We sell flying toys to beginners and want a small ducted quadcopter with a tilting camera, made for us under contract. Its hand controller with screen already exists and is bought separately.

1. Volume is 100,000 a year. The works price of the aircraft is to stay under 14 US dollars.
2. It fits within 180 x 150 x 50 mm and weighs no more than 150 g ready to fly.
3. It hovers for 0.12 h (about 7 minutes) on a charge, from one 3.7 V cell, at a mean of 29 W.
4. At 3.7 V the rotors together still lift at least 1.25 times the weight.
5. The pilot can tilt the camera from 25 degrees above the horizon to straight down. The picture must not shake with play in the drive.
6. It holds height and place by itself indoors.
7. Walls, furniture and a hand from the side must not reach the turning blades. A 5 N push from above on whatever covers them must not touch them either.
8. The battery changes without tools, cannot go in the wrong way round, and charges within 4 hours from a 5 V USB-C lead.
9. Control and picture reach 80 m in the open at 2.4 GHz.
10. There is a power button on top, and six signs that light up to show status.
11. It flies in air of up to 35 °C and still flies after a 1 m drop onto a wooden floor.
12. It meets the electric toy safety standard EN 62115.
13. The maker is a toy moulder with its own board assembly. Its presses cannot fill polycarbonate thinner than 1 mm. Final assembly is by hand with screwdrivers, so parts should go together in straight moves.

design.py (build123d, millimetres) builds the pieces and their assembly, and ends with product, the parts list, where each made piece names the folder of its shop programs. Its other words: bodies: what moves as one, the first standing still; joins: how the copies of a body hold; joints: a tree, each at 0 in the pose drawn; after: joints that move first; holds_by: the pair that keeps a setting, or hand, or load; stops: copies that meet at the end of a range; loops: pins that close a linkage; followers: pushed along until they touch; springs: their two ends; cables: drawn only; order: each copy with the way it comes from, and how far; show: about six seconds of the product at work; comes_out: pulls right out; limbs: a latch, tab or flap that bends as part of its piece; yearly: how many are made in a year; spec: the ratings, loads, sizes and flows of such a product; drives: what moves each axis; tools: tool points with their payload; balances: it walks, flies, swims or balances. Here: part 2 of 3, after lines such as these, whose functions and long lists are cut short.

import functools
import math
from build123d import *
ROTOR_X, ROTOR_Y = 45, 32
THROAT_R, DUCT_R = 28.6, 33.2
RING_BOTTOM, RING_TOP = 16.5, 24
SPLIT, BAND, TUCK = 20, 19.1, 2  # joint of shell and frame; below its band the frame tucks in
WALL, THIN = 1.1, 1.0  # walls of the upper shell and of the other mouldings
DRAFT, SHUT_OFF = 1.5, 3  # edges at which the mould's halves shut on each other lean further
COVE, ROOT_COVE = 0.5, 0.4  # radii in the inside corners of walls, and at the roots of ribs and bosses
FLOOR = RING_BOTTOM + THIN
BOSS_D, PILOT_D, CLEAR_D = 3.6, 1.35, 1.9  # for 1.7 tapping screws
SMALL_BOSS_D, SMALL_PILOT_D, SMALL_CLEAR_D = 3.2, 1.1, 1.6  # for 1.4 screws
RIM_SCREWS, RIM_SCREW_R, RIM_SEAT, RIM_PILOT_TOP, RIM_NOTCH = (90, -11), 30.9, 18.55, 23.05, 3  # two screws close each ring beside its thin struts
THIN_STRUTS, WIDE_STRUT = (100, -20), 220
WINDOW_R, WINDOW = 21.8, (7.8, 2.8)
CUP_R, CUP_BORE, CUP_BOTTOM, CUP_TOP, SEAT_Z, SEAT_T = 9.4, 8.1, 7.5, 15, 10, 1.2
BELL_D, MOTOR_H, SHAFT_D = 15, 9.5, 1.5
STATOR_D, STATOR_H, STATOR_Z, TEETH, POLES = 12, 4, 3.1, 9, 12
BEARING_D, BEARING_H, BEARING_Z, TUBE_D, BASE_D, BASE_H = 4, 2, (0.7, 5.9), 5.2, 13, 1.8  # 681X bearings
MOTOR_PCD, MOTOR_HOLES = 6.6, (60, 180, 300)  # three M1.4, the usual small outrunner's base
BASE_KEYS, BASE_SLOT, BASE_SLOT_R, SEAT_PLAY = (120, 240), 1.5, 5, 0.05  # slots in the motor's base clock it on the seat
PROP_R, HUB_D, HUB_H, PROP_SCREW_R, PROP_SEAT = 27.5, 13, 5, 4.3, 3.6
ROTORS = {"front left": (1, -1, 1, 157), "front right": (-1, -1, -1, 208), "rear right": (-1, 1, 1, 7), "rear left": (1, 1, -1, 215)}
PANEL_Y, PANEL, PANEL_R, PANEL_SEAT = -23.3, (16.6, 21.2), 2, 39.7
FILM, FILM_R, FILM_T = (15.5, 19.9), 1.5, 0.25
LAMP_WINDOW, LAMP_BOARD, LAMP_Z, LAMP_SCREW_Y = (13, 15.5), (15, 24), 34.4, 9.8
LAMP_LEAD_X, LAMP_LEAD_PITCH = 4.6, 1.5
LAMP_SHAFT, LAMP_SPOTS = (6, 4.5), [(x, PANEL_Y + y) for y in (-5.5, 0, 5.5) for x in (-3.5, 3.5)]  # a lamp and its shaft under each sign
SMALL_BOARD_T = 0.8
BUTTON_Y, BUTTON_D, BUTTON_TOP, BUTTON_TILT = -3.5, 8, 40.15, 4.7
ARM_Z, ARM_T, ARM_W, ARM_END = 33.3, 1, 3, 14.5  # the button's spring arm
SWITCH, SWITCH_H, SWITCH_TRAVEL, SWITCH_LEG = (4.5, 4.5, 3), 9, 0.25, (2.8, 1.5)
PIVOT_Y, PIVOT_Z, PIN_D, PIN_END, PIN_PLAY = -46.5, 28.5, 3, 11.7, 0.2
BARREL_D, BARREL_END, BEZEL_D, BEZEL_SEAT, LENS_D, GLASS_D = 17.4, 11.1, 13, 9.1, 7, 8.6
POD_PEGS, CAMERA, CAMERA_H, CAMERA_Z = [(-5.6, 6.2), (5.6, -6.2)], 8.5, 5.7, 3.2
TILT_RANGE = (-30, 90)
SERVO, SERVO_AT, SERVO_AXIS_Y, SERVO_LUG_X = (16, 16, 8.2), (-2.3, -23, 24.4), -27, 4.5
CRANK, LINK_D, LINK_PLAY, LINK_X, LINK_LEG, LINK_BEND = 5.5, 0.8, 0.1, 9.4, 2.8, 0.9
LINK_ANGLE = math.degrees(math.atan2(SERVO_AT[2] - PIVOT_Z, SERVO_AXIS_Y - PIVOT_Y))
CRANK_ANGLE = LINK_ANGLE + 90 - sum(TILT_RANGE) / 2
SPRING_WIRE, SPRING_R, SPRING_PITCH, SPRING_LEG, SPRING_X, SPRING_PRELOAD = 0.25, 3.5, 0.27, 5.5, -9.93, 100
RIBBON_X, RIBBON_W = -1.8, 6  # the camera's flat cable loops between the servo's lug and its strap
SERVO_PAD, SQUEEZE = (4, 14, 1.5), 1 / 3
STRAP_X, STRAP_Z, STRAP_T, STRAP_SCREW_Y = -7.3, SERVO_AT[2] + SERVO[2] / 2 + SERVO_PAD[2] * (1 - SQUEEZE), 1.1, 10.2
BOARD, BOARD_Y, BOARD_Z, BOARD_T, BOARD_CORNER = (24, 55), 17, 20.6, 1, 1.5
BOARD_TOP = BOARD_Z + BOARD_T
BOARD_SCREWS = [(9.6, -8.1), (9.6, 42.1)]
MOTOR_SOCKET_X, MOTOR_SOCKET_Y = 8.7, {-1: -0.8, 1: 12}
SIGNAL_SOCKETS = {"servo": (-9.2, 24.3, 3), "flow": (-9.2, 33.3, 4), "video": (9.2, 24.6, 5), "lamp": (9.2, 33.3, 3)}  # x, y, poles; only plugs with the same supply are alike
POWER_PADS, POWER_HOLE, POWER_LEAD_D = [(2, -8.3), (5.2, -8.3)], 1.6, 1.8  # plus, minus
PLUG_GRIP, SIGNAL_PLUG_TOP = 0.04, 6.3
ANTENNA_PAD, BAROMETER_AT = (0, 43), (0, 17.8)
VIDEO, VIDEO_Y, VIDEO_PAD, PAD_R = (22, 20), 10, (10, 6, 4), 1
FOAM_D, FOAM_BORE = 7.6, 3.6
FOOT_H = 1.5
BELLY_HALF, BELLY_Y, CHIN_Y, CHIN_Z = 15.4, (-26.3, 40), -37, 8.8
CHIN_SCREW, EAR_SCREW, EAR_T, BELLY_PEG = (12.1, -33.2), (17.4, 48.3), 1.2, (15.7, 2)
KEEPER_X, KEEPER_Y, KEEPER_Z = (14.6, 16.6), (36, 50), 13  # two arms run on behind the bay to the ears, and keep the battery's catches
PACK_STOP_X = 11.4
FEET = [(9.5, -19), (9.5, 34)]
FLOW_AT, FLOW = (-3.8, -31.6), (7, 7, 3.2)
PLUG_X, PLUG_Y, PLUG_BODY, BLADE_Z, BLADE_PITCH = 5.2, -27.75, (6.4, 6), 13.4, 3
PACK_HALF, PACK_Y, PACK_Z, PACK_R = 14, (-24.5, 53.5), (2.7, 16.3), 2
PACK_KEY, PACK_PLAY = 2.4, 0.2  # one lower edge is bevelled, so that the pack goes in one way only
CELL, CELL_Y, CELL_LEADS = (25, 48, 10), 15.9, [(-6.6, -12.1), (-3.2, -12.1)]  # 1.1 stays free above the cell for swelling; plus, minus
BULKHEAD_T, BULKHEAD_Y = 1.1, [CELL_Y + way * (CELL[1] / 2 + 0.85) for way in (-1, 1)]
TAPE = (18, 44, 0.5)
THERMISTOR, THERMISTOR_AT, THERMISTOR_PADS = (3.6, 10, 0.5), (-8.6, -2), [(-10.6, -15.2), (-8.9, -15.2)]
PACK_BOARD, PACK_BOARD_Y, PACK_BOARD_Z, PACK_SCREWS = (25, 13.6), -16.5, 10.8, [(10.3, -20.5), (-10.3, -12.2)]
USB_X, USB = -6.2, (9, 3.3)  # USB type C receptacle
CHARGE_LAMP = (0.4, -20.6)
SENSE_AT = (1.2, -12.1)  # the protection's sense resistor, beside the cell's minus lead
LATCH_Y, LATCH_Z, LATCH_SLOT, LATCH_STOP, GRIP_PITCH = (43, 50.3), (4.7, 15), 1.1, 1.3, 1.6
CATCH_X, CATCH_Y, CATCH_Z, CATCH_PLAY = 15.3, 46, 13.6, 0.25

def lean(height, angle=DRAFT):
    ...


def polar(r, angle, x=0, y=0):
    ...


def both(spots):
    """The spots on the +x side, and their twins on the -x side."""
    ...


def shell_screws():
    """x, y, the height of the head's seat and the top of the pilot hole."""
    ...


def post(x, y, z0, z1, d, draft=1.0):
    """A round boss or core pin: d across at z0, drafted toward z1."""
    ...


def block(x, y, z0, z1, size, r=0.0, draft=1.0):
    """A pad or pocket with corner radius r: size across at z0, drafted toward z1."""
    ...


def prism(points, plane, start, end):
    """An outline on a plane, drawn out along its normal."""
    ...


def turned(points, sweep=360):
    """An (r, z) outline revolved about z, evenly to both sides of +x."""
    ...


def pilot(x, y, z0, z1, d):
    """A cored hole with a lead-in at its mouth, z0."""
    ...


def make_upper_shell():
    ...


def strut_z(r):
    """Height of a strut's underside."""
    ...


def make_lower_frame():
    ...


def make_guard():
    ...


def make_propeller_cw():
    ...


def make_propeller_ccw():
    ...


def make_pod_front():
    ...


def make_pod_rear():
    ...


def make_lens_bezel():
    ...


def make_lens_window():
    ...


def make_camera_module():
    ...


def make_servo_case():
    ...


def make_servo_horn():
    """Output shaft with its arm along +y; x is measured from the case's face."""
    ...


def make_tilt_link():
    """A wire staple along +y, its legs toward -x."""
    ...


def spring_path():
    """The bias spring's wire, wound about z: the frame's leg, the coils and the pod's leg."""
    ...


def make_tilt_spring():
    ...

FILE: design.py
def make_servo_strap():
    with BuildPart() as strap:
        with BuildSketch():
            SlotCenterToCenter(2 * STRAP_SCREW_Y, 4.4, rotation=90)
        extrude(amount=STRAP_T, taper=2)
        add(block(0, 0, 1, 2.6, (1.1, 2 * STRAP_SCREW_Y - 4.5), 0, 2))
        add([post(0, way * STRAP_SCREW_Y, 1.5, -0.5, SMALL_CLEAR_D + 0.1, 2) for way in (1, -1)], mode=Mode.SUBTRACT)
    return strap.part


def make_servo_pad():
    """Drawn free; the strap squeezes it by a third onto the servo."""
    with BuildPart() as pad:
        add(block(0, 0, 0, SERVO_PAD[2], SERVO_PAD[:2], PAD_R, 0))
    return pad.part


# ---- Panel and button
def make_panel_lens():
    with BuildPart() as lens:
        add(block(0, 0, 0, THIN, PANEL, PANEL_R, 3))
    return lens.part


def make_panel_film():
    with BuildPart() as film:
        add(block(0, 0, 0, FILM_T, FILM, FILM_R, 0))
    return film.part


def button_hollow():
    high = BUTTON_TOP - ARM_Z
    with BuildPart() as hollow:
        add(post(0, 0, -0.5, high - 1.5, BUTTON_D - 1.9))
        add(post(0, 0, high, -1, 2.3), mode=Mode.SUBTRACT)
    return hollow.part


@functools.cache
def make_power_button():
    high, reach = BUTTON_TOP - ARM_Z, BOARD_TOP + SWITCH_H - ARM_Z
    face = Plane((0, 0, high), x_dir=(1, 0, 0), z_dir=(0, lean(1, BUTTON_TILT), 1))
    with BuildPart() as button:
        add(post(0, 0, 0, high + 1, BUTTON_D + 0.1))
        split(bisect_by=face, keep=Keep.BOTTOM)
        chamfer(button.faces().sort_by(Axis.Z)[-1].edges(), 0.2)
        # The power sign is moulded in
        with BuildSketch(face):
            Circle(2.55)
            Circle(2.05, mode=Mode.SUBTRACT)
            with Locations((0, -2.3)):
                Rectangle(2.4, 2, mode=Mode.SUBTRACT)
            with Locations((0, -1.3)):
                SlotOverall(3, 0.5, rotation=90)
        extrude(amount=-0.15, mode=Mode.SUBTRACT)
        # Spring arm with its eye, and the stem that reaches the switch
        with BuildSketch():
            with Locations((0, ARM_END / 2)):
                Rectangle(ARM_W, ARM_END)
            with Locations((0, ARM_END)):
                Circle(2.1)
        extrude(amount=ARM_T, taper=2)
        add(button_hollow(), mode=Mode.SUBTRACT)
        add(post(0, 0, 0, reach, 2.3 - 2 * lean(high, 1)))
        add(post(0, ARM_END, -0.5, 2, SMALL_CLEAR_D + 0.05), mode=Mode.SUBTRACT)
    return button.part


def make_switch_body():
    with BuildPart() as body:
        add(block(0, 0, 0, SWITCH[2], SWITCH[:2], 0.3, 0))
        add([block(x, y, 0, 0.3, (1.3, 0.7), 0, 0) for x, y in both([SWITCH_LEG, (SWITCH_LEG[0], -SWITCH_LEG[1])])])
        add([post(0, 0, 1 - SWITCH_TRAVEL, 2.4, 3.3, 0), post(0, 0, 2.4, SWITCH[2], 2.56, 0)], mode=Mode.SUBTRACT)
    return body.part


def make_switch_plunger():
    with BuildPart() as plunger:
        add([post(0, 0, 1, 2.4, 3.24, 0), post(0, 0, 2.4, SWITCH_H, 2.5, 0)])
    return plunger.part


# ---- Boards, sensors and plugs
def bare_board(size, thick, holes, lead_holes=()):
    with BuildPart() as board:
        with BuildSketch():
            RectangleRounded(*size, BOARD_CORNER)
            with Locations(*holes):
                Circle(SMALL_CLEAR_D / 2, mode=Mode.SUBTRACT)
            for spot in lead_holes:
                with Locations(spot):
                    Circle(POWER_HOLE / 2, mode=Mode.SUBTRACT)
        extrude(amount=thick)
    return board.part


def make_main_board():
    return bare_board(BOARD, BOARD_T, [(x, y - BOARD_Y) for x, y in both(BOARD_SCREWS)], [(x, y - BOARD_Y) for x, y in POWER_PADS])


def make_lamp_board():
    return bare_board(LAMP_BOARD, SMALL_BOARD_T, [(0, LAMP_SCREW_Y), (0, -LAMP_SCREW_Y)])


def make_lamp():
    return block(0, 0, 0, 0.6, (1.6, 0.8), 0, 0)


def make_lamp_driver():
    return block(0, 0, 0, 0.8, (3, 3), 0, 0)


def make_battery_board():
    return bare_board(PACK_BOARD, SMALL_BOARD_T, [(x, y - PACK_BOARD_Y) for x, y in PACK_SCREWS])


def make_sense_resistor():
    return block(0, 0, 0, 0.6, (3.2, 1.6), 0, 0)


def make_video_module():
    with BuildPart() as module:
        add(block(0, 0, 0, 0.8, VIDEO, 1, 0))
        add([block(3.5, 1, 0.8, 1.7, (8, 8), 0, 0), block(-6, 4.5, 0.8, 2.4, (5, 5.3), 0, 0), block(-6, -3, 0.8, 1.7, (5, 5), 0, 0),
             block(5, 2 - VIDEO[1] / 2, 0.8, 2, (9, 3.2), 0, 0), block(3.5, 7.8, 0.8, 1.6, (3.2, 2.5), 0, 0)])
    return module.part


def make_video_pad():
    with BuildPart() as pad:
        add(block(0, 0, 0, VIDEO_PAD[2], VIDEO_PAD[:2], PAD_R, 0))
    return pad.part


def make_barometer_foam():
    """An open-cell ring round the barometer, which the video module closes against draught."""
    with BuildPart() as foam:
        with BuildSketch():
            Circle(FOAM_D / 2)
            Circle(FOAM_BORE / 2, mode=Mode.SUBTRACT)
        extrude(amount=VIDEO_PAD[2])
    return foam.part


def make_flow_camera():
    with BuildPart() as camera:
        add([block(0, 0, 0, FLOW[2], FLOW[:2], 0.5, 0), post(0, 0, 0, -0.8, 4.4, 0)])
        add(post(0, 0, -0.81, -0.4, 2.6, 55), mode=Mode.SUBTRACT)
    return camera.part


def motor_plug_body(grip=0.0):
    """Hirose DF65, three poles at 1.7; the leads leave toward +x, and a key stands off centre."""
    return block(0.2, 0, 0.3, 1.9, (4, 5.6 + grip), 0, 0) + block(-2, 1.2, 0.3, 1.9, (0.4, 1), 0, 0)


def make_motor_socket():
    with BuildPart() as socket:
        add(block(0, 0, 0, 1.8, (5.4, 7), 0, 0))
        add([motor_plug_body(), block(2.5, 0, 0.7, 2, (1, 5), 0, 0)], mode=Mode.SUBTRACT)
    return socket.part


def make_motor_plug():
    with BuildPart() as plug:
        add(motor_plug_body(PLUG_GRIP))
        chamfer(plug.edges().group_by(Axis.Z)[0], 0.1)
    return plug.part


def signal_plug_body(poles, grip=0.0):
    """JST SH, poles at 1.0 along y, with its key rib."""
    return block(0, 0, 1.3, 4.3, (1.8, poles + 1 + grip), 0, 0) + block(1, 0.5, 1.3, 4.3, (0.3, 0.6), 0, 0)


def signal_socket(poles):
    with BuildPart() as socket:
        add(block(0, 0, 0, 4.25, (2.9, poles + 2), 0, 0))
        add(signal_plug_body(poles), mode=Mode.SUBTRACT)
    return socket.part


def signal_plug(poles):
    with BuildPart() as plug:
        add(signal_plug_body(poles, PLUG_GRIP))
        chamfer(plug.edges().group_by(Axis.Z)[0], 0.1)
        add(block(0, 0, 4.3, SIGNAL_PLUG_TOP, (2.8, poles + 2), 0, 0))
    return plug.part


def make_socket_3():
    return signal_socket(3)


def make_socket_4():
    return signal_socket(4)


def make_socket_5():
    return signal_socket(5)


def make_plug_3():
    return signal_plug(3)


def make_plug_4():
    return signal_plug(4)


def make_plug_5():
    return signal_plug(5)


def blades(grow=0.0):
    """The battery plug's two contacts, from its face toward +y; the plus blade is the taller."""
    return [block(way * BLADE_PITCH / 2, 2, -high / 2 - grow, high / 2 + grow, (0.6, 4.2 + 2 * grow), 0, 0) for way, high in ((-1, 2.2), (1, 1.7))]


def make_battery_plug():
    """With its two short, stiff leads of 16 AWG, formed to stand in the main board's holes."""
    lead_z, face = FLOOR + 1.55, PLUG_BODY[1] / 2
    with BuildPart() as plug:
        add(block(0, 0, BLADE_Z - 2, SERVO_AT[2] - SERVO[2] / 2 - 0.1, PLUG_BODY, 0, 0))
        chamfer(plug.edges().group_by(Axis.Z)[0], 0.4)
        add(block(0, 0, FLOOR, FLOOR + 0.6, tuple(size + 1.6 for size in PLUG_BODY), 0, 0))
        add([blade.moved(Location((0, face, BLADE_Z))) for blade in blades()])
        for way, (x, y) in zip((-1, 1), POWER_PADS):
            start, end = (way * BLADE_PITCH / 2, face - 1, lead_z), (x - PLUG_X, y - PLUG_Y, BOARD_Z)
            with BuildLine() as path:
                FilletPolyline(start, (start[0], face + 3, lead_z), (end[0], end[1] - 4, lead_z), (*end[:2], lead_z), end, radius=1.3)
            with BuildSketch(Plane(start, z_dir=(0, 1, 0))):
                Circle(POWER_LEAD_D / 2)
            sweep(path=path.line)
            add(post(*end, BOARD_TOP + 0.5, POWER_HOLE - 0.2, 0))
    return plug.part


def make_battery_socket():
    """Stands on the battery board, its face at y = 0."""
    with BuildPart() as socket:
        add(block(0, 3, 0, 3.6, PLUG_BODY, 0, 0))
        add([blade.moved(Location((0, 0, BLADE_Z - PACK_BOARD_Z - SMALL_BOARD_T))) for blade in blades(0.2)], mode=Mode.SUBTRACT)
    return socket.part


# ---- Belly cover
def belly_body(inset=0.0):
    """The battery bay and the chin; with an inset, the room inside, open to the rear."""
    front, rear = BELLY_Y[0] + inset, BELLY_Y[1] + 8
    with BuildPart() as tub:
        add(block(0, (front + rear) / 2, RING_BOTTOM, FOOT_H + inset, (2 * (BELLY_HALF - inset), rear - front), 2 - inset))
        fillet(tub.edges().group_by(Axis.Z)[0], 1.6 - inset)
    with BuildPart() as chin:
        add(block(0, CHIN_Y + inset + 8, RING_BOTTOM, CHIN_Z + inset, (2 * (BELLY_HALF - inset), 16), 2 - inset))
        fillet(chin.edges().group_by(Axis.Z)[0], 1.6 - inset)
    return tub.part + chin.part


def belly_end():
    """Cuts the bay open at its rear; the cut leans back toward the rim."""
    foot, top = [(BELLY_Y[1] + lean(z - KEEPER_Z, SHUT_OFF), z) for z in (0, RING_BOTTOM + 3)]
    return prism([foot, top, (BELLY_Y[1] + 15, RING_BOTTOM + 3), (BELLY_Y[1] + 15, 0)], Plane.YZ, -20, 20)


def key_corner(leg, end):
    """The wedge along the pack's lower left edge, from the front of the bay to y = end."""
    x, z = PACK_HALF - lean(PACK_Z[1] - THIN - PACK_Z[0], 1), PACK_Z[0]
    return prism([(x - leg - 1, z - 1), (x + 1, z - 1), (x + 1, z + leg + 1)], Plane.XZ, -end, -BELLY_Y[0])


def belly_counterbores():
    return [post(x, y, CHIN_Z - 1, RING_BOTTOM - EAR_T, BOSS_D + 0.1) for x, y in both([CHIN_SCREW, EAR_SCREW])]


@functools.cache
def belly_hollow():
    with BuildPart() as hollow:
        add(belly_body(THIN))
        add([post(x, y, RING_BOTTOM + 1, CHIN_Z, BOSS_D + 1.7, -1) for x, y in both([CHIN_SCREW])], mode=Mode.SUBTRACT)
        add([block(x, y - 1.7, RING_BOTTOM + 1, CHIN_Z, (BOSS_D + 1.5, 3.4), 0, -1) for x, y in both([CHIN_SCREW])], mode=Mode.SUBTRACT)
        # Pocket of the flow camera, and a rib that backs the battery plug
        add(block(*FLOW_AT, CHIN_Z, CHIN_Z + THIN + 1.6, tuple(size + 2.2 for size in FLOW[:2])), mode=Mode.SUBTRACT)
        add(block(*FLOW_AT, CHIN_Z + THIN, CHIN_Z + 3, tuple(size + 0.1 for size in FLOW[:2]), 0, -3))
        add(post(*FLOW_AT, CHIN_Z + 1.5, CHIN_Z - 0.5, 4.7))
        back = PLUG_Y - PLUG_BODY[1] / 2 - 0.05
        add(block(PLUG_X - 1.2, (CHIN_Y + back) / 2, CHIN_Z, BLADE_Z + 1, (1.1, back - CHIN_Y)), mode=Mode.SUBTRACT)
        # Two ribs from the screw bosses stop the pack's case before its socket meets the plug
        add([block(x, y, PACK_Z[1] - THIN, FOOT_H, (1, PACK_Y[0] - CHIN_SCREW[1]), 0, -0.6) for x, y in both([(PACK_STOP_X, (CHIN_SCREW[1] + PACK_Y[0]) / 2)])], mode=Mode.SUBTRACT)
        add(key_corner(PACK_KEY - PACK_PLAY * math.sqrt(2), BELLY_Y[1] + 1), mode=Mode.SUBTRACT)
    return hollow.part


def keeper():
    """The arm on the +x side with its ear, and the pocket in which a catch of the battery lies."""
    (inner, outer), (front, rear) = KEEPER_X, KEEPER_Y
    with BuildPart() as arm:
        add(block((inner + outer) / 2, (front + rear) / 2, RING_BOTTOM, KEEPER_Z, (outer - inner, rear - front), 0.6))
        add(block(EAR_SCREW[0] - 0.2, EAR_SCREW[1], RING_BOTTOM, RING_BOTTOM - EAR_T, (4.8, 4.4), 2, 2))
        add(block(CATCH_X + PACK_PLAY - 1, CATCH_Y + CATCH_PLAY - 2.2, RING_BOTTOM - EAR_T, KEEPER_Z - 1, (2, 4.4), 0, -1), mode=Mode.SUBTRACT)
    return arm.part


@functools.cache
def make_belly_cover():
    with BuildPart() as belly:
        add(belly_body())
        add([post(x, y, RING_BOTTOM, RING_BOTTOM - EAR_T, 2.6, 2) for x, y in both([BELLY_PEG])])
        add([post(x, y, RING_BOTTOM, RING_BOTTOM + 0.9, 1.55, 6) for x, y in both([BELLY_PEG])])
        add([belly_hollow(), belly_end()], mode=Mode.SUBTRACT)
        add([keeper(), keeper().mirror(Plane.YZ)])
        add(belly_counterbores(), mode=Mode.SUBTRACT)
        add([post(x, y, RING_BOTTOM + 0.5, RING_BOTTOM - 2, CLEAR_D + 0.1) for x, y in both([CHIN_SCREW, EAR_SCREW])], mode=Mode.SUBTRACT)
    return belly.part


# ---- Battery
def pack_body(inset=0.0):
    front, rear = PACK_Y
    with BuildPart() as body:
        add(block(0, (front + rear) / 2, PACK_Z[1] - THIN, PACK_Z[0] + inset, (2 * (PACK_HALF - inset), rear - front - 2 * inset), PACK_R - inset))
        fillet(body.edges().group_by(Axis.Z)[0], COVE + THIN - inset)
        add(key_corner(PACK_KEY + inset * math.sqrt(2), BULKHEAD_Y[1] + (0 if inset else -BULKHEAD_T / 2)), mode=Mode.SUBTRACT)
        fillet(body.edges(Select.NEW).filter_by(Axis.Y), COVE + THIN - inset)
    return body.part


@functools.cache
def pack_hollow():
    (front, rear), (root, top) = LATCH_Y, LATCH_Z
    rim, board_top = PACK_Z[1] - THIN, PACK_BOARD_Z + SMALL_BOARD_T
    with BuildPart() as hollow:
        add(pack_body(THIN))
        # Two bulkheads shut the cell in; the front one takes its weight in a crash, has three gussets, and a notch for the leads above the board's edge
        add([block(0, y, PACK_Z[0], rim + 0.1, (2 * PACK_HALF, BULKHEAD_T + 0.05), 0, 0.6) for y in BULKHEAD_Y], mode=Mode.SUBTRACT)
        bulkheads = [face for face in hollow.faces() if min(abs(face.center().Y - y) for y in BULKHEAD_Y) < BULKHEAD_T]
        fillet([edge for face in bulkheads for edge in face.edges().sort_by(Axis.Z)[:-1]], COVE)
        gusset = [(BULKHEAD_Y[0], PACK_Z[0]), (BULKHEAD_Y[0], PACK_BOARD_Z - 1.8), (BULKHEAD_Y[0] - 6, PACK_Z[0])]
        add([prism(gusset, Plane.YZ, x - 1, x + 1) & block(x, BULKHEAD_Y[0], PACK_Z[0], rim, (1.1, 14), 0, 0.6) for x in (-5, 0, 5)], mode=Mode.SUBTRACT)
        fillet(hollow.edges(Select.NEW), ROOT_COVE)
        add(block(CELL_LEADS[0][0] + 0.6, BULKHEAD_Y[0], board_top + 0.1, rim, (8.4, 2), 0, -1.5))
        # Bosses tied to the side walls, and ledges, for the board
        for x, y in PACK_SCREWS:
            tie = block(x + math.copysign(1.5, x), y, PACK_BOARD_Z, PACK_Z[0], (3, 1.2), 0, -0.8)
            add(post(x, y, PACK_BOARD_Z, PACK_Z[0], SMALL_BOSS_D, -0.8) + tie, mode=Mode.SUBTRACT)
            fillet([edge for edge in hollow.edges(Select.NEW) if edge.center().Z < PACK_BOARD_Z - 0.1], ROOT_COVE)
            add(pilot(x, y, PACK_BOARD_Z, PACK_BOARD_Z - 5.5, SMALL_PILOT_D))
        add([block(x, PACK_Y[0] + 1, PACK_BOARD_Z, PACK_Z[0], (0.9, 1.4), 0, -1) for x in (USB_X, PLUG_X)], mode=Mode.SUBTRACT)
        for x, width in ((USB_X, USB[0] + 0.3), (PLUG_X, PLUG_BODY[0] + 0.2)):
            add(block(x, PACK_Y[0] + 0.6, board_top - 0.1, rim, (width, 2), 0, -SHUT_OFF))
        # Slots free each latch at both edges and under the lid
        add([block(x, y, root, rim, (2, LATCH_SLOT), 0, -SHUT_OFF) for x, y in both([(PACK_HALF - 0.7, front - LATCH_SLOT / 2), (PACK_HALF - 0.7, rear + LATCH_SLOT / 2)])])
        add([block(x, y, top, rim, (3.4, rear - front + LATCH_SLOT), 0, -SHUT_OFF) for x, y in both([(PACK_HALF, (front + rear) / 2)])])
    return hollow.part


@functools.cache
def make_battery_case():
    (front, rear), top = LATCH_Y, LATCH_Z[1]
    with BuildPart() as latch:
        add(prism([(PACK_HALF - 0.5, front - 0.2), (PACK_HALF - 0.1, front - 0.2), (CATCH_X, CATCH_Y - 0.7), (CATCH_X, CATCH_Y), (PACK_HALF - 0.5, CATCH_Y)], Plane.XY, CATCH_Z, top + 0.1))
        add([block(PACK_HALF - 0.2, (front + rear) / 2 + (k - 1.5) * GRIP_PITCH, top + 0.1, PACK_Z[0] + 3.5, (1, 0.9)) for k in range(4)])
    with BuildPart() as case:
        add([pack_body(), latch.part, latch.part.mirror(Plane.YZ)])
        add(pack_hollow(), mode=Mode.SUBTRACT)
    return case.part


@functools.cache
def make_battery_lid():
    front, rear = PACK_Y
    side = PACK_HALF - THIN - 0.55
    with BuildPart() as lid:
        add(block(0, (front + rear) / 2, 0, THIN, (2 * PACK_HALF, rear - front), PACK_R, 3))
        chamfer(lid.edges().group_by(Axis.Z)[-1], 0.3)
        # Tongues locate it for ultrasonic welding; the bead that melts is left off
        add([block(x, y, 0, -1.2, (0.95, 4), 0, 3) for x, y in both([(side, BULKHEAD_Y[1] - 5), (side, front + 9)])])
        add(block(0, rear - THIN - 0.55, 0, -1.2, (14, 0.95), 0, 3))
        add(block((USB_X + USB[0] / 2 + PLUG_X - PLUG_BODY[0] / 2) / 2, front + THIN + 0.55, 0, -1.2, (1.2, 0.95), 0, 3))
        # Stops behind the latches, and a hole over the charging lamp
        add([block(x, y, 0, -1.8, (1.1, 5), 0, 2) for x, y in both([(side - LATCH_STOP, sum(LATCH_Y) / 2)])])
        add(post(*CHARGE_LAMP, THIN + 0.5, -0.5, 1.3, 2), mode=Mode.SUBTRACT)
    return lid.part


def make_cell():
    with BuildPart() as cell:
        add(block(0, 0, 0, CELL[2], CELL[:2], 0, 0))
        fillet(cell.edges().filter_by(Axis.Y), 2)
    return cell.part


def make_thermistor():
    with BuildPart() as film:
        add(block(0, 0, 0, THERMISTOR[2], THERMISTOR[:2], 0.5, 0))
    return film.part


def make_cell_tape():
    with BuildPart() as tape:
        add(block(0, 0, 0, TAPE[2], TAPE[:2], PAD_R, 0))
    return tape.part


# ---- Brushless outrunner, bought whole
def make_motor_base():
    top = BEARING_Z[1] + BEARING_H
    with BuildPart() as base:
        add(turned([(BEARING_D / 2, 0), (BASE_D / 2 - 0.3, 0), (BASE_D / 2, 0.3), (BASE_D / 2, BASE_H), (TUBE_D / 2, BASE_H), (TUBE_D / 2, top), (BEARING_D / 2, top), (BEARING_D / 2, BEARING_Z[1]),
                    (BEARING_D / 2 - 0.4, BEARING_Z[1]), (BEARING_D / 2 - 0.4, BEARING_Z[0] + BEARING_H), (BEARING_D / 2, BEARING_Z[0] + BEARING_H)]))
        add([post(*polar(MOTOR_PCD / 2 + 0.01, angle), 0, BASE_H, 1.4, 0) for angle in MOTOR_HOLES], mode=Mode.SUBTRACT)
        add(block(BASE_D / 2, 0, 0, BASE_H, (5, 3.2), 0, 0), mode=Mode.SUBTRACT)
        add([block(BASE_SLOT_R + 1, 0, 0, BASE_H, (2, BASE_SLOT), 0, 0).rotate(Axis.Z, angle) for angle in BASE_KEYS], mode=Mode.SUBTRACT)
    return base.part


def make_motor_core():
    with BuildPart() as core:
        with BuildSketch(Plane.XY.offset(STATOR_Z)):
            Circle(STATOR_D / 2)
            Circle(STATOR_D / 2 - 0.55, mode=Mode.SUBTRACT)
            with PolarLocations(STATOR_D / 2, TEETH, 180 / TEETH):
                Rectangle(2, 1, mode=Mode.SUBTRACT)
            with PolarLocations(STATOR_D / 2 - 1.6, TEETH):
                Rectangle(2.6, 1)
            Circle(TUBE_D / 2 + 0.7)
            Circle(TUBE_D / 2, mode=Mode.SUBTRACT)
        extrude(amount=STATOR_H)
    return core.part


def make_motor_winding():
    with BuildPart() as coil:
        with BuildSketch(Plane.YZ.offset(TUBE_D / 2 + 0.85)):
            with Locations((0, STATOR_Z + STATOR_H / 2)):
                RectangleRounded(2.3, STATOR_H + 1.3, 0.9)
                Rectangle(1, STATOR_H, mode=Mode.SUBTRACT)
        extrude(amount=1.8)
    with BuildPart() as winding:
        with PolarLocations(0, TEETH):
            add(coil.part)
        add(turned([(4.3, STATOR_Z - 0.9), (4.9, STATOR_Z - 0.9), (4.9, STATOR_Z - 0.4), (4.3, STATOR_Z - 0.4)]))
    return winding.part


def make_motor_bearing():
    with BuildPart() as bearing:
        add(turned([(SHAFT_D / 2 + 0.005, 0), (1.1, 0), (1.1, 0.15), (1.6, 0.15), (1.6, 0), (BEARING_D / 2, 0), (BEARING_D / 2, BEARING_H), (1.6, BEARING_H),
                    (1.6, BEARING_H - 0.15), (1.1, BEARING_H - 0.15), (1.1, BEARING_H), (SHAFT_D / 2 + 0.005, BEARING_H)]))
    return bearing.part


def make_motor_bell():
    skirt, under, bore = BASE_H + 0.5, MOTOR_H - 1.4, BELL_D / 2 - 0.4
    with BuildPart() as bell:
        add(turned([(SHAFT_D / 2, MOTOR_H), (BELL_D / 2, MOTOR_H), (BELL_D / 2, skirt), (bore, skirt), (bore, under), (1.05, under), (1.05, BEARING_Z[1] + BEARING_H + 0.02), (SHAFT_D / 2, BEARING_Z[1] + BEARING_H + 0.02)]))
        fillet(bell.edges().group_by(Axis.Z)[-1].sort_by(SortBy.RADIUS)[-1], 1)
        add([post(0, way * PROP_SCREW_R, under, MOTOR_H, 1.4, 0) for way in (1, -1)], mode=Mode.SUBTRACT)
        add([post(*polar(PROP_SCREW_R, angle), under, MOTOR_H, 2.6, 0) for angle in (-28, 28, 152, 208)], mode=Mode.SUBTRACT)
    return bell.part


def make_motor_magnets():
    with BuildPart() as magnets:
        with BuildSketch(Plane.XY.offset(STATOR_Z - 0.2)):
            Circle(BELL_D / 2 - 0.4)
            Circle(STATOR_D / 2 + 0.2, mode=Mode.SUBTRACT)
            with PolarLocations(STATOR_D / 2 + 0.2, POLES):
                Rectangle(1.3, 0.5, mode=Mode.SUBTRACT)
        extrude(amount=STATOR_H + 0.4)
    return magnets.part


def make_motor_shaft():
    """With the clip that keeps it in the lower bearing."""
    clip, top = BEARING_Z[0] - 0.03, MOTOR_H + HUB_H - 0.6
    with BuildPart() as shaft:
        add(turned([(0, 0.05), (SHAFT_D / 2, 0.05), (SHAFT_D / 2, clip - 0.25), (1.3, clip - 0.25), (1.3, clip), (SHAFT_D / 2, clip), (SHAFT_D / 2, top - 0.3), (SHAFT_D / 2 - 0.3, top), (0, top)]))
    return shaft.part


# ---- Screws and feet
def pan_screw(d, length, head_d, head_h, tip=0.0):
    """Cross-recessed; a tapping screw has a pointed tip."""
    point = [(d / 2, tip - length), (0.15, -length)] if tip else [(d / 2, 0.15 - length), (d / 2 - 0.15, -length)]
    with BuildPart() as screw:
        add(turned([(0, head_h), (0.35 * head_d, head_h), (head_d / 2, 0.55 * head_h), (head_d / 2, 0), (d / 2, 0), *point, (0, -length)]))
        wing_cut = prism([(-0.3 * head_d, head_h), (0.3 * head_d, head_h), (0.08 * head_d, 0.2 * head_h), (-0.08 * head_d, 0.2 * head_h)], Plane.XZ, -0.12 * d, 0.12 * d)
        add([wing_cut, wing_cut.rotate(Axis.Z, 90)], mode=Mode.SUBTRACT)
    return screw.part


def make_shell_screw():
    return pan_screw(1.7, 5, 3.2, 1.4, 1.36)


def make_board_screw():
    return pan_screw(1.4, 4, 2.7, 1.15, 1.12)


def make_propeller_screw():
    return pan_screw(1.4, 5, 2.5, 0.9)


def make_motor_screw():
    return pan_screw(1.4, 3, 2.5, 0.9)


def make_foot():
    with BuildPart() as foot:
        add(turned([(0, 0), (3, 0), (2.5, -FOOT_H), (0, -FOOT_H)]))
    return foot.part


# ---- Places
DOWN = Rot(180, 0, 0)
POD = Pos(0, PIVOT_Y, PIVOT_Z) * Rot(90, 0, 0)
CRANK_PIN = polar(CRANK, CRANK_ANGLE, PIVOT_Y, PIVOT_Z)
HORN_PIN = polar(CRANK, CRANK_ANGLE, SERVO_AXIS_Y, SERVO_AT[2])
SPRING = Plane.YZ.offset(SPRING_X).location * Pos(PIVOT_Y, PIVOT_Z)

RIM_SPOTS = both([(x, way * y) for x, y in (polar(RIM_SCREW_R, angle, ROTOR_X, ROTOR_Y) for angle in RIM_SCREWS) for way in (1, -1)])
PACK_BOARD_TOP = PACK_BOARD_Z + SMALL_BOARD_T
CELL_Z = PACK_Z[0] + THIN + TAPE[2]


def lead_angle(sx, sy):
    """The way a duct's wide strut points."""
    x, y = polar(1, WIDE_STRUT)
    return math.degrees(math.atan2(sy * y, sx * x))


STATORS = [Location((sx * ROTOR_X, sy * ROTOR_Y, SEAT_Z), lead_angle(sx, sy)) for sx, sy, _, _ in ROTORS.values()]
BELLS = [Location((sx * ROTOR_X, sy * ROTOR_Y, SEAT_Z), angle) for sx, sy, _, angle in ROTORS.values()]
HUBS = [bell * Pos(0, 0, MOTOR_H) for bell in BELLS]
MOTOR_SOCKETS = [Location((sx * MOTOR_SOCKET_X, MOTOR_SOCKET_Y[sy], BOARD_TOP), 90 - 90 * sx) for sx, sy, _, _ in ROTORS.values()]
SOCKETS = {poles: [Pos(x, y, BOARD_TOP) for x, y, n in SIGNAL_SOCKETS.values() if n == poles] for poles in (3, 4, 5)}

if __name__ == "__main__":
    guard, propeller_cw, propeller_ccw = make_guard(), make_propeller_cw(), make_propeller_ccw()
    base, core, winding, bearing = make_motor_base(), make_motor_core(), make_motor_winding(), make_motor_bearing()
    bell, magnets, shaft = make_motor_bell(), make_motor_magnets(), make_motor_shaft()
    shell_screw, board_screw, propeller_screw, motor_screw = make_shell_screw(), make_board_screw(), make_propeller_screw(), make_motor_screw()
    motor_socket, motor_plug, foot = make_motor_socket(), make_motor_plug(), make_foot()
    socket_3, plug_3, lamp = make_socket_3(), make_plug_3(), make_lamp()
    assembly = Compound(children=[
        Location() * make_lower_frame(),  # Lower frame-1
        Location() * make_upper_shell(),  # Upper shell-1
        Location() * make_belly_cover(),  # Belly cover-1
        *[Rot(0, 0, turn) * guard for turn in (0, 180)],  # Guard
        *[place * base for place in STATORS],  # Motor base
        *[place * core for place in STATORS],  # Motor core
        *[place * winding for place in STATORS],  # Motor winding
        *[place * Pos(0, 0, z) * bearing for place in STATORS for z in BEARING_Z],  # Motor bearing
        *[place * bell for place in BELLS],  # Motor bell
        *[place * magnets for place in BELLS],  # Motor magnets
        *[place * shaft for place in BELLS],  # Motor shaft
        *[place * Pos(*polar(MOTOR_PCD / 2, angle), -SEAT_T) * DOWN * motor_screw for place in STATORS for angle in MOTOR_HOLES],  # Motor screw
        *[place * propeller_cw for place in HUBS[0::2]],  # Propeller CW
        *[place * propeller_ccw for place in HUBS[1::2]],  # Propeller CCW
        *[place * Pos(0, way * PROP_SCREW_R, PROP_SEAT) * propeller_screw for place in HUBS for way in (1, -1)],  # Propeller screw
        POD * make_pod_front(),  # Pod front-1
        POD * make_pod_rear(),  # Pod rear-1
        POD * Pos(0, 0, CAMERA_Z) * make_camera_module(),  # Camera module-1
        POD * Pos(0, 0, BEZEL_SEAT) * make_lens_bezel(),  # Lens bezel-1
        POD * Pos(0, 0, BEZEL_SEAT + WALL) * make_lens_window(),  # Lens window-1
        Pos(*SERVO_AT) * make_servo_case(),  # Servo case-1
        Pos(SERVO_AT[0] + SERVO[0] / 2, SERVO_AXIS_Y, SERVO_AT[2]) * Rot(CRANK_ANGLE, 0, 0) * make_servo_horn(),  # Servo horn-1
        Pos(LINK_X, *CRANK_PIN) * Rot(LINK_ANGLE, 0, 0) * make_tilt_link(),  # Tilt link-1
        SPRING * make_tilt_spring(),  # Tilt spring-1
        Pos(STRAP_X, SERVO_AT[1], STRAP_Z) * make_servo_strap(),  # Servo strap-1
        Pos(STRAP_X, SERVO_AT[1], STRAP_Z - SERVO_PAD[2]) * make_servo_pad(),  # Servo pad-1
        Pos(0, PANEL_Y, PANEL_SEAT) * make_panel_lens(),  # Panel lens-1
        Pos(0, PANEL_Y, PANEL_SEAT + THIN) * make_panel_film(),  # Panel film-1
        Pos(0, PANEL_Y, LAMP_Z) * make_lamp_board(),  # Lamp board-1
        *[Pos(x, y, LAMP_Z + SMALL_BOARD_T) * lamp for x, y in LAMP_SPOTS],  # Lamp
        Pos(0, PANEL_Y, LAMP_Z) * DOWN * make_lamp_driver(),  # Lamp driver-1
        Pos(0, BUTTON_Y, ARM_Z) * make_power_button(),  # Power button-1
        Pos(0, BOARD_Y, BOARD_Z) * make_main_board(),  # Main board-1
        Pos(0, BUTTON_Y, BOARD_TOP) * make_switch_body(),  # Switch body-1
        Pos(0, BUTTON_Y, BOARD_TOP) * make_switch_plunger(),  # Switch plunger-1
        *[place * motor_socket for place in MOTOR_SOCKETS],  # Motor socket
        *[place * motor_plug for place in MOTOR_SOCKETS],  # Motor plug
        *[place * socket_3 for place in SOCKETS[3]],  # Socket 3 pole
        *[place * plug_3 for place in SOCKETS[3]],  # Plug 3 pole
        SOCKETS[4][0] * make_socket_4(),  # Socket 4 pole-1
        SOCKETS[4][0] * make_plug_4(),  # Plug 4 pole-1
        SOCKETS[5][0] * make_socket_5(),  # Socket 5 pole-1
        SOCKETS[5][0] * make_plug_5(),  # Plug 5 pole-1
        Pos(*BAROMETER_AT, BOARD_TOP) * make_barometer_foam(),  # Barometer foam-1
        Pos(0, VIDEO_Y, BOARD_TOP) * make_video_pad(),  # Video pad-1
        Pos(0, VIDEO_Y, BOARD_TOP + VIDEO_PAD[2]) * make_video_module(),  # Video module-1
        Pos(*FLOW_AT, CHIN_Z + THIN) * make_flow_camera(),  # Flow camera-1
        Pos(PLUG_X, PLUG_Y, 0) * make_battery_plug(),  # Battery plug-1
        Location() * make_battery_case(),  # Battery case-1
        Pos(0, 0, PACK_Z[1] - THIN) * make_battery_lid(),  # Battery lid-1
        Pos(0, CELL_Y, CELL_Z - TAPE[2]) * make_cell_tape(),  # Cell tape-1
        Pos(0, CELL_Y, CELL_Z) * make_cell(),  # Cell-1
        Pos(*THERMISTOR_AT, CELL_Z + CELL[2]) * make_thermistor(),  # Thermistor-1
        Pos(0, PACK_BOARD_Y, PACK_BOARD_Z) * make_battery_board(),  # Battery board-1
        Pos(PLUG_X, PACK_Y[0], PACK_BOARD_TOP) * make_battery_socket(),  # Battery socket-1
        Pos(*SENSE_AT, PACK_BOARD_TOP) * make_sense_resistor(),  # Sense resistor-1
        *[Pos(x, y, seat) * DOWN * shell_screw for x, y, seat, _ in shell_screws()],  # Shell screw
        *[Pos(x, y, RING_BOTTOM - EAR_T) * DOWN * shell_screw for x, y in both([CHIN_SCREW, EAR_SCREW])],  # Shell screw
        *[Pos(x, y, BOARD_TOP) * board_screw for x, y in both(BOARD_SCREWS)],  # Board screw
        *[Pos(STRAP_X, SERVO_AT[1] + way * STRAP_SCREW_Y, STRAP_Z + STRAP_T) * board_screw for way in (1, -1)],  # Board screw
        *[Pos(0, PANEL_Y + way * LAMP_SCREW_Y, LAMP_Z) * DOWN * board_screw for way in (1, -1)],  # Board screw
        Pos(0, BUTTON_Y + ARM_END, ARM_Z) * DOWN * board_screw,  # Board screw-9
        *[Pos(x, y, PACK_BOARD_TOP) * board_screw for x, y in PACK_SCREWS],  # Board screw
        *[Pos(x, y, RIM_SEAT) * DOWN * board_screw for x, y in RIM_SPOTS],  # Board screw
        *[Pos(x, y, FOOT_H) * foot for x, y in both(FEET)],  # Foot
    ])


# ---- Wiring
def lead(d, colour, points, start=None, end=None):
    """A cable through points, each (x, y, z) on the frame or (body, x, y, z), with its way at both ends."""
    bodies = [point[0] if len(point) == 4 else "frame" for point in points]
    spots = [Vector(*point[-3:]) for point in points]
    ways = [(spots[min(k + 1, len(spots) - 1)] - spots[k]).normalized() if k == 0 else (spots[k] - spots[k - 1]).normalized() if k == len(spots) - 1
            else (spots[k + 1] - spots[k]).normalized() + (spots[k] - spots[k - 1]).normalized() for k in range(len(spots))]
    ways[0], ways[-1] = Vector(start or ways[0]), Vector(end or ways[-1])
    return {"d": d, "finish": colour + " plastic", "through": [[body, [round(v, 2) for v in spot], [round(v, 3) for v in way.normalized()]] for body, spot, way in zip(bodies, spots, ways)]}


def motor_leads(sx, sy, third):
    """Three cores of 24 AWG with a thin wall."""
    leads = []
    for k, colour in zip((-1, 0, 1), ("red", "black", third)):
        def along(r, z):
            x, y = polar(0.95 * k, WIDE_STRUT - 90, *polar(r, WIDE_STRUT, ROTOR_X, ROTOR_Y))
            return (sx * x, sy * y, z)
        pole_y, top = MOTOR_SOCKET_Y[sy] + sy * 1.7 * k, BOARD_TOP + 1.2
        way = [along(BASE_D / 2 - 2.5, SEAT_Z + 0.75)] + [along(r, strut_z(r) + 1.52) for r in (CUP_R, WINDOW_R - 3, WINDOW_R + 3)] + [along(THROAT_R + 1.2, SPLIT - 1.75)]
        way.append(along(THROAT_R + 5.3, SPLIT + 0.2))
        leads.append(lead(0.9, colour, way + [(sx * (MOTOR_SOCKET_X + 2.2), pole_y, top)], end=(-sx, 0, 0)))
    return leads


def signal_leads(name, points, start, pitch=0.6, stack=0.0):
    """Cores side by side, which end in their plug on the main board, from above: ground, supply, signals, and on five poles a second ground. stack sets them apart in height too."""
    x, y, poles = SIGNAL_SOCKETS[name]
    leads = []
    for k, colour in enumerate(("black", "red", "white", "yellow", "black")[:poles]):
        n = k - (poles - 1) / 2
        way = [(px + n * (0.6 if step else pitch), py, pz + n * stack * bool(step)) for step, (px, py, pz) in enumerate(points)]
        pole_y = y - math.copysign(1, x) * n
        leads.append(lead(0.5, colour, way + [(x * 0.85 + 0.6 * n, pole_y - 3.5, BOARD_TOP + SIGNAL_PLUG_TOP + 2.6), (x, pole_y, BOARD_TOP + SIGNAL_PLUG_TOP)], start, UNDER))
    return leads


def copies(name, first, last=None):
    return [f"{name}-{k}" for k in range(first, (last or first) + 1)]


def put(names, way=None, travel=15):
    return {"put": names, "from": way, "travel": travel} if way else {"put": names}


def female(x, y, z0, z1):
    return {"male": False, "d": 1.4, "pitch": 0.3, "from": [x, y, z0], "to": [x, y, z1]}


def machine_screw(length, finish):
    return {"bought": f"cross-recessed pan head screw M1.4x{length} with nylon locking patch", "material": "steel", "finish": finish,
            "threads": [{"male": True, "d": 1.4, "pitch": 0.3, "from": [0, 0, 0], "to": [0, 0, -length]}]}


def made(folder, material, finish):
    return {"folder": folder, "material": material, "finish": finish}


def bought(name, material, finish, grams, **more):
    return {"bought": name, "material": material, "finish": finish, "grams": grams, **more}


def stator(k):
    return [f"Motor base-{k}", f"Motor core-{k}", f"Motor winding-{k}", *copies("Motor bearing", 2 * k - 1, 2 * k)]


def rotor(k):
    return [f"Motor bell-{k}", f"Motor magnets-{k}", f"Motor shaft-{k}"]


UP, UNDER, AHEAD, BEHIND, LEFT, RIGHT = [0, 0, 1], [0, 0, -1], [0, -1, 0], [0, 1, 0], [1, 0, 0], [-1, 0, 0]
GREY = "#cdd1d1 plastic"
MOTOR = "brushless outrunner motor 1204, 10000 rpm/V, 3.7 V, 4.2 A peak"
SERVO_NAME = "micro servo 2 g, 3.7 V, 0.015 N m"
SWITCH_NAME = "tactile switch 4.5 x 4.5 x 9, 2.6 N, 12 V 50 mA"
PROPELLERS = ["Propeller CW-1", "Propeller CCW-1", "Propeller CW-2", "Propeller CCW-2"]
SOCKET_COPIES = copies("Motor socket", 1, 4) + copies("Socket 3 pole", 1, 2) + ["Socket 4 pole-1", "Socket 5 pole-1"]
PLUG_COPIES = copies("Motor plug", 1, 4) + copies("Plug 3 pole", 1, 2) + ["Plug 4 pole-1", "Plug 5 pole-1"]
ARM_ROOT = ARM_END - 4.5
BUTTON_SWING = round(math.degrees(SWITCH_TRAVEL / ARM_ROOT), 2)
LATCH_SWING = round(math.degrees((CATCH_X - KEEPER_X[0] + 0.2) / (CATCH_Z - LATCH_Z[0])), 1)
LATCHES = {"left latch": 1, "right latch": -1}
SPRING_TIPS = [[round(v, 2) for v in spring_path().moved(SPRING) @ end] for end in (0, 1)]


def flying(turns, **more):
    return {**{f"{name} rotor": 360 * turns for name in ROTORS}, **more}


product = {
    "name": "Ducted mini camera quadcopter",
    "yearly": 100000,
    "pieces": {
        "Lower frame": made("lower_frame", "ABS", GREY),
        "Upper shell": made("upper_shell", "ABS", GREY),
        "Belly cover": made("belly_cover", "ABS", GREY),
        "Guard": made("guard", "ABS", "#45464b plastic"),
        "Propeller CW": made("propeller_cw", "PA6", "#a39b8e plastic"),  # both hands in smoke-tinted, translucent nylon, which fills blades thinner than PC does
        "Propeller CCW": made("propeller_ccw", "PA6", "#a39b8e plastic"),
        "Pod front": made("pod_front", "ABS", GREY),
        "Pod rear": made("pod_rear", "ABS", GREY),
        "Lens bezel": made("lens_bezel", "ABS", "black plastic"),
        "Lens window": made("lens_window", "PC", "clear"),
        "Tilt link": made("tilt_link", "stainless steel 304", "stainless steel"),
        "Tilt spring": made("tilt_spring", "stainless spring steel 301", "stainless steel"),
        "Servo strap": made("servo_strap", "ABS", GREY),
        "Servo pad": made("servo_pad", "foam", "black foam"),
        "Panel lens": made("panel_lens", "PC", "#e9e6e0 plastic"),
        "Panel film": made("panel_film", "PC", "#0c0c0e plastic"),  # clear film printed black round its six lit signs, one over each lamp's shaft
        "Power button": made("power_button", "ABS", GREY),
        "Main board": made("main_board", "FR4", "green plastic"),
        "Lamp board": made("lamp_board", "FR4", "white plastic"),
        "Battery board": made("battery_board", "FR4", "green plastic"),
        "Barometer foam": made("barometer_foam", "foam", "black foam"),
        "Video pad": made("video_pad", "foam", "white foam"),
        "Cell tape": made("cell_tape", "foam", "white foam"),
        "Battery case": made("battery_case", "ABS V0", GREY),
        "Battery lid": made("battery_lid", "ABS V0", GREY),
        "Motor base": bought(MOTOR, "aluminium", "aluminium", 0.6, threads=[female(*polar(MOTOR_PCD / 2, angle), 0, BASE_H) for angle in MOTOR_HOLES]),
        "Motor core": bought(MOTOR, "steel", "#3f7a45 paint", 1.1),
        "Motor winding": bought(MOTOR, "copper", "copper", 0.8),
        "Motor bearing": bought(MOTOR, "steel", "steel", 0.1),
        "Motor bell": bought(MOTOR, "steel", "chrome", 1.6, threads=[female(0, way * PROP_SCREW_R, MOTOR_H, MOTOR_H - 1.4) for way in (1, -1)]),
        "Motor magnets": bought(MOTOR, "steel", "nickel", 0.9),
        "Motor shaft": bought(MOTOR, "steel", "steel", 0.2),
        "Servo case": bought(SERVO_NAME, "plastic", "black plastic", 2),
        "Servo horn": bought(SERVO_NAME, "plastic", "white plastic", 0.15),
        "Camera module": bought("camera module 720p with lens and flat cable, 3.3 V 0.2 W", "plastic", "#10142a plastic", 0.7),
        "Flow camera": bought("optical flow camera module, serial, 3 V 0.1 W", "plastic", "black plastic", 0.5),
        "Video module": bought("2.4 GHz Wi-Fi video module, 3.3 V 1 W", "FR4", "#17305e plastic", 2.2),
        "Cell": bought("lithium polymer pouch cell 102548, 3.7 V 1100 mAh, 20 C", "aluminium laminate", "aluminium", 26),
        "Thermistor": bought("film NTC thermistor 10k with leads", "plastic", "#b5651d plastic", 0.05),
        "Switch body": bought(SWITCH_NAME, "plastic", "steel", 0.15),
        "Switch plunger": bought(SWITCH_NAME, "plastic", "black plastic", 0.05),
        "Motor socket": bought("board socket Hirose DF65-3P-1.7V, 4 A", "plastic", "black plastic", 0.06),
        "Motor plug": bought("cable plug Hirose DF65-3S-1.7C on 24 AWG, 4 A", "plastic", "white plastic", 0.06),
        "Socket 3 pole": bought("board socket JST BM03B-SRSS, 1 A", "plastic", "#e8dfc8 plastic", 0.08),
        "Plug 3 pole": bought("cable plug JST SHR-03V, 1 A", "plastic", "white plastic", 0.04),
        "Socket 4 pole": bought("board socket JST BM04B-SRSS, 1 A", "plastic", "#e8dfc8 plastic", 0.1),
        "Plug 4 pole": bought("cable plug JST SHR-04V, 1 A", "plastic", "white plastic", 0.05),
        "Socket 5 pole": bought("board socket JST BM05B-SRSS, 1 A", "plastic", "#e8dfc8 plastic", 0.12),
        "Plug 5 pole": bought("cable plug JST SHR-05V, 1 A", "plastic", "white plastic", 0.06),
        "Battery plug": bought("two-blade power plug, 20 A, with leads", "plastic", "white plastic", 0.7),
        "Battery socket": bought("two-blade power socket, 20 A", "plastic", "black plastic", 0.4),
        "Sense resistor": bought("current sense resistor 1206, 1 milliohm, 1 %, 1 W", "copper", "black plastic", 0.02),
        "Lamp": bought("LED 0603, amber, 2 V", "plastic", "#e8dfc8 plastic", 0.002),
        "Lamp driver": bought("8-bit microcontroller QFN 3 x 3, 2.7 to 5.5 V", "plastic", "black plastic", 0.02),
        "Propeller screw": machine_screw(5, "blackened steel"),
        "Motor screw": machine_screw(3, "blackened steel"),
        "Shell screw": {"bought": "TAPPING 1.7x5"},
        "Board screw": {"bought": "TAPPING 1.4x4"},
        "Foot": {"bought": "FOOT 6x1.5"},
    },
    "bodies": {
        "frame": ["Lower frame-1"],
        **{f"{name} propeller": rotor(k) + [PROPELLERS[k - 1]] + copies("Propeller screw", 2 * k - 1, 2 * k) for k, name in enumerate(ROTORS, 1)},
        "camera": ["Pod front-1", "Pod rear-1", "Camera module-1", "Lens bezel-1", "Lens window-1"],
        "horn": ["Servo horn-1"],
        "link": ["Tilt link-1"],
        "plunger": ["Switch plunger-1"],
        "battery": ["Battery case-1", "Battery lid-1", "Cell tape-1", "Cell-1", "Thermistor-1", "Battery board-1", "Battery socket-1", "Sense resistor-1", *copies("Board screw", 10, 11)],
    },
    "joins": [
        *[[cage, "Upper shell-1", "snap"] for cage in copies("Guard", 1, 2)],
        ["Camera module-1", "Pod front-1", "glue"], ["Pod rear-1", "Pod front-1", "glue"], ["Lens bezel-1", "Pod front-1", "glue"], ["Lens window-1", "Lens bezel-1", "glue"],
        ["Panel lens-1", "Upper shell-1", "glue"], ["Panel film-1", "Panel lens-1", "glue"],
        *[[part, "Main board-1", "solder"] for part in SOCKET_COPIES + ["Switch body-1", "Battery plug-1"]],
        *[[plug, socket, "press"] for plug, socket in zip(PLUG_COPIES, SOCKET_COPIES)],  # friction locks that a hand undoes
        ["Barometer foam-1", "Main board-1", "glue"], ["Video pad-1", "Main board-1", "glue"], ["Video module-1", "Video pad-1", "glue"],
        ["Servo pad-1", "Servo strap-1", "glue"], ["Flow camera-1", "Belly cover-1", "glue"],
        *[[pad, "Belly cover-1", "glue"] for pad in copies("Foot", 1, 4)],
        ["Cell tape-1", "Battery case-1", "glue"], ["Cell-1", "Cell tape-1", "glue"], ["Thermistor-1", "Cell-1", "glue"],
        *[[part, "Lamp board-1", "solder"] for part in copies("Lamp", 1, 6) + ["Lamp driver-1"]],
        ["Sense resistor-1", "Battery board-1", "solder"], ["Battery socket-1", "Battery board-1", "solder"], ["Battery lid-1", "Battery case-1", "weld"],
    ],
    "joints": [
        *[{"name": f"{name} rotor", "type": "hinge", "on": "frame", "moves": f"{name} propeller", "at": [sx * ROTOR_X, sy * ROTOR_Y, SEAT_Z + MOTOR_H / 2], "axis": [0, 0, -hand]}
          for name, (sx, sy, hand, _) in ROTORS.items()],
        {"name": "camera tilt", "type": "hinge", "on": "frame", "moves": "camera", "at": [0, PIVOT_Y, PIVOT_Z], "axis": LEFT, "range": TILT_RANGE},
        {"name": "servo output", "type": "hinge", "on": "frame", "moves": "horn", "at": [SERVO_AT[0] + SERVO[0] / 2, SERVO_AXIS_Y, SERVO_AT[2]], "axis": LEFT},
        {"name": "link pin", "type": "hinge", "on": "camera", "moves": "link", "at": [LINK_X - 1.5, *CRANK_PIN], "axis": LEFT},
        {"name": "switch", "type": "slide", "on": "frame", "moves": "plunger", "at": [0, BUTTON_Y, BOARD_TOP + 2], "axis": UNDER, "range": [0, SWITCH_TRAVEL], "holds_by": "hand"},  # its own dome returns it
        {"name": "battery slide", "type": "slide", "on": "frame", "moves": "battery", "at": [0, CELL_Y, CELL_Z + CELL[2] / 2], "axis": BEHIND, "range": [0, 80], "comes_out": True,
         "after": {name: LATCH_SWING for name in LATCHES}, "holds_by": ["left latch", "Belly cover-1"]},
    ],
    "loops": [{"between": ["horn", "link"], "at": [LINK_X - 1.5, *HORN_PIN], "axis": LEFT}],
    "limbs": [
        # The button has no stop but the switch: its soft arm takes up 0.3 of tolerance either way, beyond this range
        {"name": "power button", "of": "Power button-1", "box": [[-5, -5, -5], [5, ARM_ROOT, 8]], "at": [0, BUTTON_Y + ARM_ROOT, ARM_Z + ARM_T / 2], "axis": LEFT, "range": [0, BUTTON_SWING]},
        *[{"name": name, "of": "Battery case-1", "at": [side * (PACK_HALF - 0.7), sum(LATCH_Y) / 2, LATCH_Z[0]], "axis": [0, -side, 0], "range": [0, LATCH_SWING],
           "box": [[side * PACK_HALF - 1.6, LATCH_Y[0] - 0.4, LATCH_Z[0] + 0.3], [side * PACK_HALF + 1.6, LATCH_Y[1] + 0.4, LATCH_Z[1] + 0.1]]} for name, side in LATCHES.items()],
    ],
    "springs": [{"copy": "Tilt spring-1", "from": ["frame", SPRING_TIPS[0]], "to": ["camera", SPRING_TIPS[1]]}],
    "followers": [{"joint": "switch", "between": ["Switch plunger-1", "power button"], "toward": -1}],
    "stops": [{"joint": "battery slide", "at": 0, "between": ["Battery case-1", "Belly cover-1"]}],
    "drives": [
        # Hover takes 21,000 rpm and 2 mN m. Behind 38 milliohms of cell, protection, plug and main switch, a full cell would give 28,000 rpm, 4.2 A a motor
        # and about 200 g of lift; the firmware holds the motors to the 26,000 rpm and 170 g that they reach at 3.7 V
        *[{"joint": f"{name} rotor", "by": [f"Motor core-{k}", f"Motor magnets-{k}"], "rated": 0.0023, "peak": 0.0036, "speed": 6 * 26000} for k, name in enumerate(ROTORS, 1)],
        {"joint": "camera tilt", "by": ["Servo case-1", "Servo horn-1"], "rated": 0.008, "peak": 0.015, "speed": 90},
    ],
    "tools": [{"on": "Lens window-1", "at": [0, PIVOT_Y - BARREL_END, PIVOT_Z], "payload_kg": 0}],
    "balances": True,
    # Supply: one lithium polymer cell, 3.7 V, through the battery board and the blade plug; 8 A in hover, 15 A peak.
    #   The protection reads a 1 milliohm sense resistor and opens its three pairs of transistors (3.6 milliohms) at 17.5 mV within 1.5 mV, which is 15.8 to 19.2 A. The USB-C charger gives 0.36 A and reads the thermistor on the cell.
    # VBAT, 3.7 V, 15 A: the main switch, two P transistors that the button turns on and the processor holds on, and the 3 V regulator, which VSW enables. Switched off, both draw microamperes.
    # VSW, 3 to 4.2 V, 15 A, behind it: four bridges of three N and three P transistors; each feeds its motor (2.5 A hover, 3.6 A peak, which is 3.0 A rms in each lead)
    #   by three leads and a keyed plug. The drivers read the rotor's place from the idle phase, so the motors have no encoder and no brake.
    #   The tilt servo and the lamp board hang on it too, each by its own lead and plug. The lamp board's driver reads the one signal wire and switches six lamps singly.
    # +3V3, 0.4 A, from a buck-boost converter on VSW that holds while the cell sags: the video module, by its lead and the only five-pole plug. The front camera hangs on that module's flat cable.
    # +3V0, 0.1 A, from the linear regulator: processor, driver chips, receiver, inertial sensor, barometer and, by the only four-pole plug, the flow camera. The chips run on down to 2.2 V.
    # Stop: a long press of the button, or the watchdog's reset of a hung processor, opens the main switch and so cuts all drives. Pulling the battery isolates everything.
    "cables": [
        *[wire for (sx, sy, _, _), third in zip(ROTORS.values(), ("green", "green", "white", "white")) for wire in motor_leads(sx, sy, third)],
        *signal_leads("servo", [(-4, SERVO_AT[1] + SERVO[1] / 2, 26.5), (-4.4, -11, 26.8), (-8.5, -5, 27.3), (-9.5, 6, 29.5)], BEHIND),
        *signal_leads("flow", [(FLOW_AT[0], FLOW_AT[1] + 2.5, CHIN_Z + THIN + FLOW[2]), (FLOW_AT[0], PLUG_Y + 1, FLOOR + 0.1), (-2.8, -20, FLOOR + 1.3), (-2.4, -14.5, FLOOR + 1.9),
                                        (-2.2, -11.7, 23), (-3.2, -7, 25.5), (-5.2, -1, 29), (-6, 8, 31), (-6, 21, 31.8)], UP),
        *signal_leads("video", [(9.2, VIDEO_Y + 2, BOARD_TOP + VIDEO_PAD[2] + 0.8)], [0, 0.6, 1], 0.7),
        # The lamp's lead is 80 long, so that the shell lifts 55 with it plugged in; its service loop lies in the left waist
        *signal_leads("lamp", [(LAMP_LEAD_X, PANEL_Y + LAMP_SCREW_Y, LAMP_Z), (6.8, -8.5, 31.8), (11.5, -4.5, 29.2), (18, -3.6, 26), (24, -2.8, 23.8), (26.3, 0, 23.2), (24, 2.8, 23.8),
                               (18, 3.8, 26), (12, 5.5, 29), (7, 10.5, 31.6), (6, 21, 32)], [0, 0.4, -1], LAMP_LEAD_PITCH, 0.5),
        # The camera's flat cable has a loop behind the pod for the whole tilt, and steps aside past the switch; it is drawn by its thickness
        lead(0.3, "#b5651d", [("camera", RIBBON_X, PIVOT_Y - CAMERA_Z, PIVOT_Z - 3), ("camera", RIBBON_X, PIVOT_Y + 3, PIVOT_Z - 5.4), ("camera", RIBBON_X, PIVOT_Y + 8, PIVOT_Z - 5.5),
                              *[(RIBBON_X, y, z) for y, z in ((-34.6, 23.8), (-33.4, 27), (-34.4, 30.6), (-31, 32.2), (-25, 31))], (2, -16, 29.6), (5, -8, 28),
                              (5, VIDEO_Y - VIDEO[1] / 2 + 0.4, BOARD_TOP + VIDEO_PAD[2] + 1.4)], BEHIND, BEHIND),
        # The aerials of the receiver and the video module are a quarter wave long and end open; the latter lies in the right waist, past its screw boss
        lead(0.6, "grey", [(*ANTENNA_PAD, BOARD_TOP), (0, 42, 27), (0, 33, 31.5), (0, 19, 34.5)], UP),
        lead(0.8, "black", [(-9, VIDEO_Y - 6, BOARD_TOP + VIDEO_PAD[2] + 1.2), (-14, 3.5, 26), (-22, 2.5, 23.5), (-26, 3, 22.5), (-31, 3.5, 21), (-37, 1, 19)], [-1, 0, 0]),
        *[lead(POWER_LEAD_D, colour, [("battery", x, CELL_Y - CELL[1] / 2, PACK_BOARD_TOP + 1.5), ("battery", x, y + 1.6, PACK_BOARD_TOP + 1.5), ("battery", x, y, PACK_BOARD_TOP)], AHEAD)
          for (x, y), colour in zip(CELL_LEADS, ("red", "black"))],
        *[lead(0.4, "black", [("battery", THERMISTOR_AT[0] + way * 0.5, THERMISTOR_AT[1] - THERMISTOR[1] / 2, CELL_Z + CELL[2] + 0.3), ("battery", THERMISTOR_AT[0] + way * 0.5, y + 4, CELL_Z + CELL[2] + 0.3),
                              ("battery", x, y, PACK_BOARD_TOP)], AHEAD, UNDER) for way, (x, y) in zip((-1, 1), THERMISTOR_PADS)],
    ],
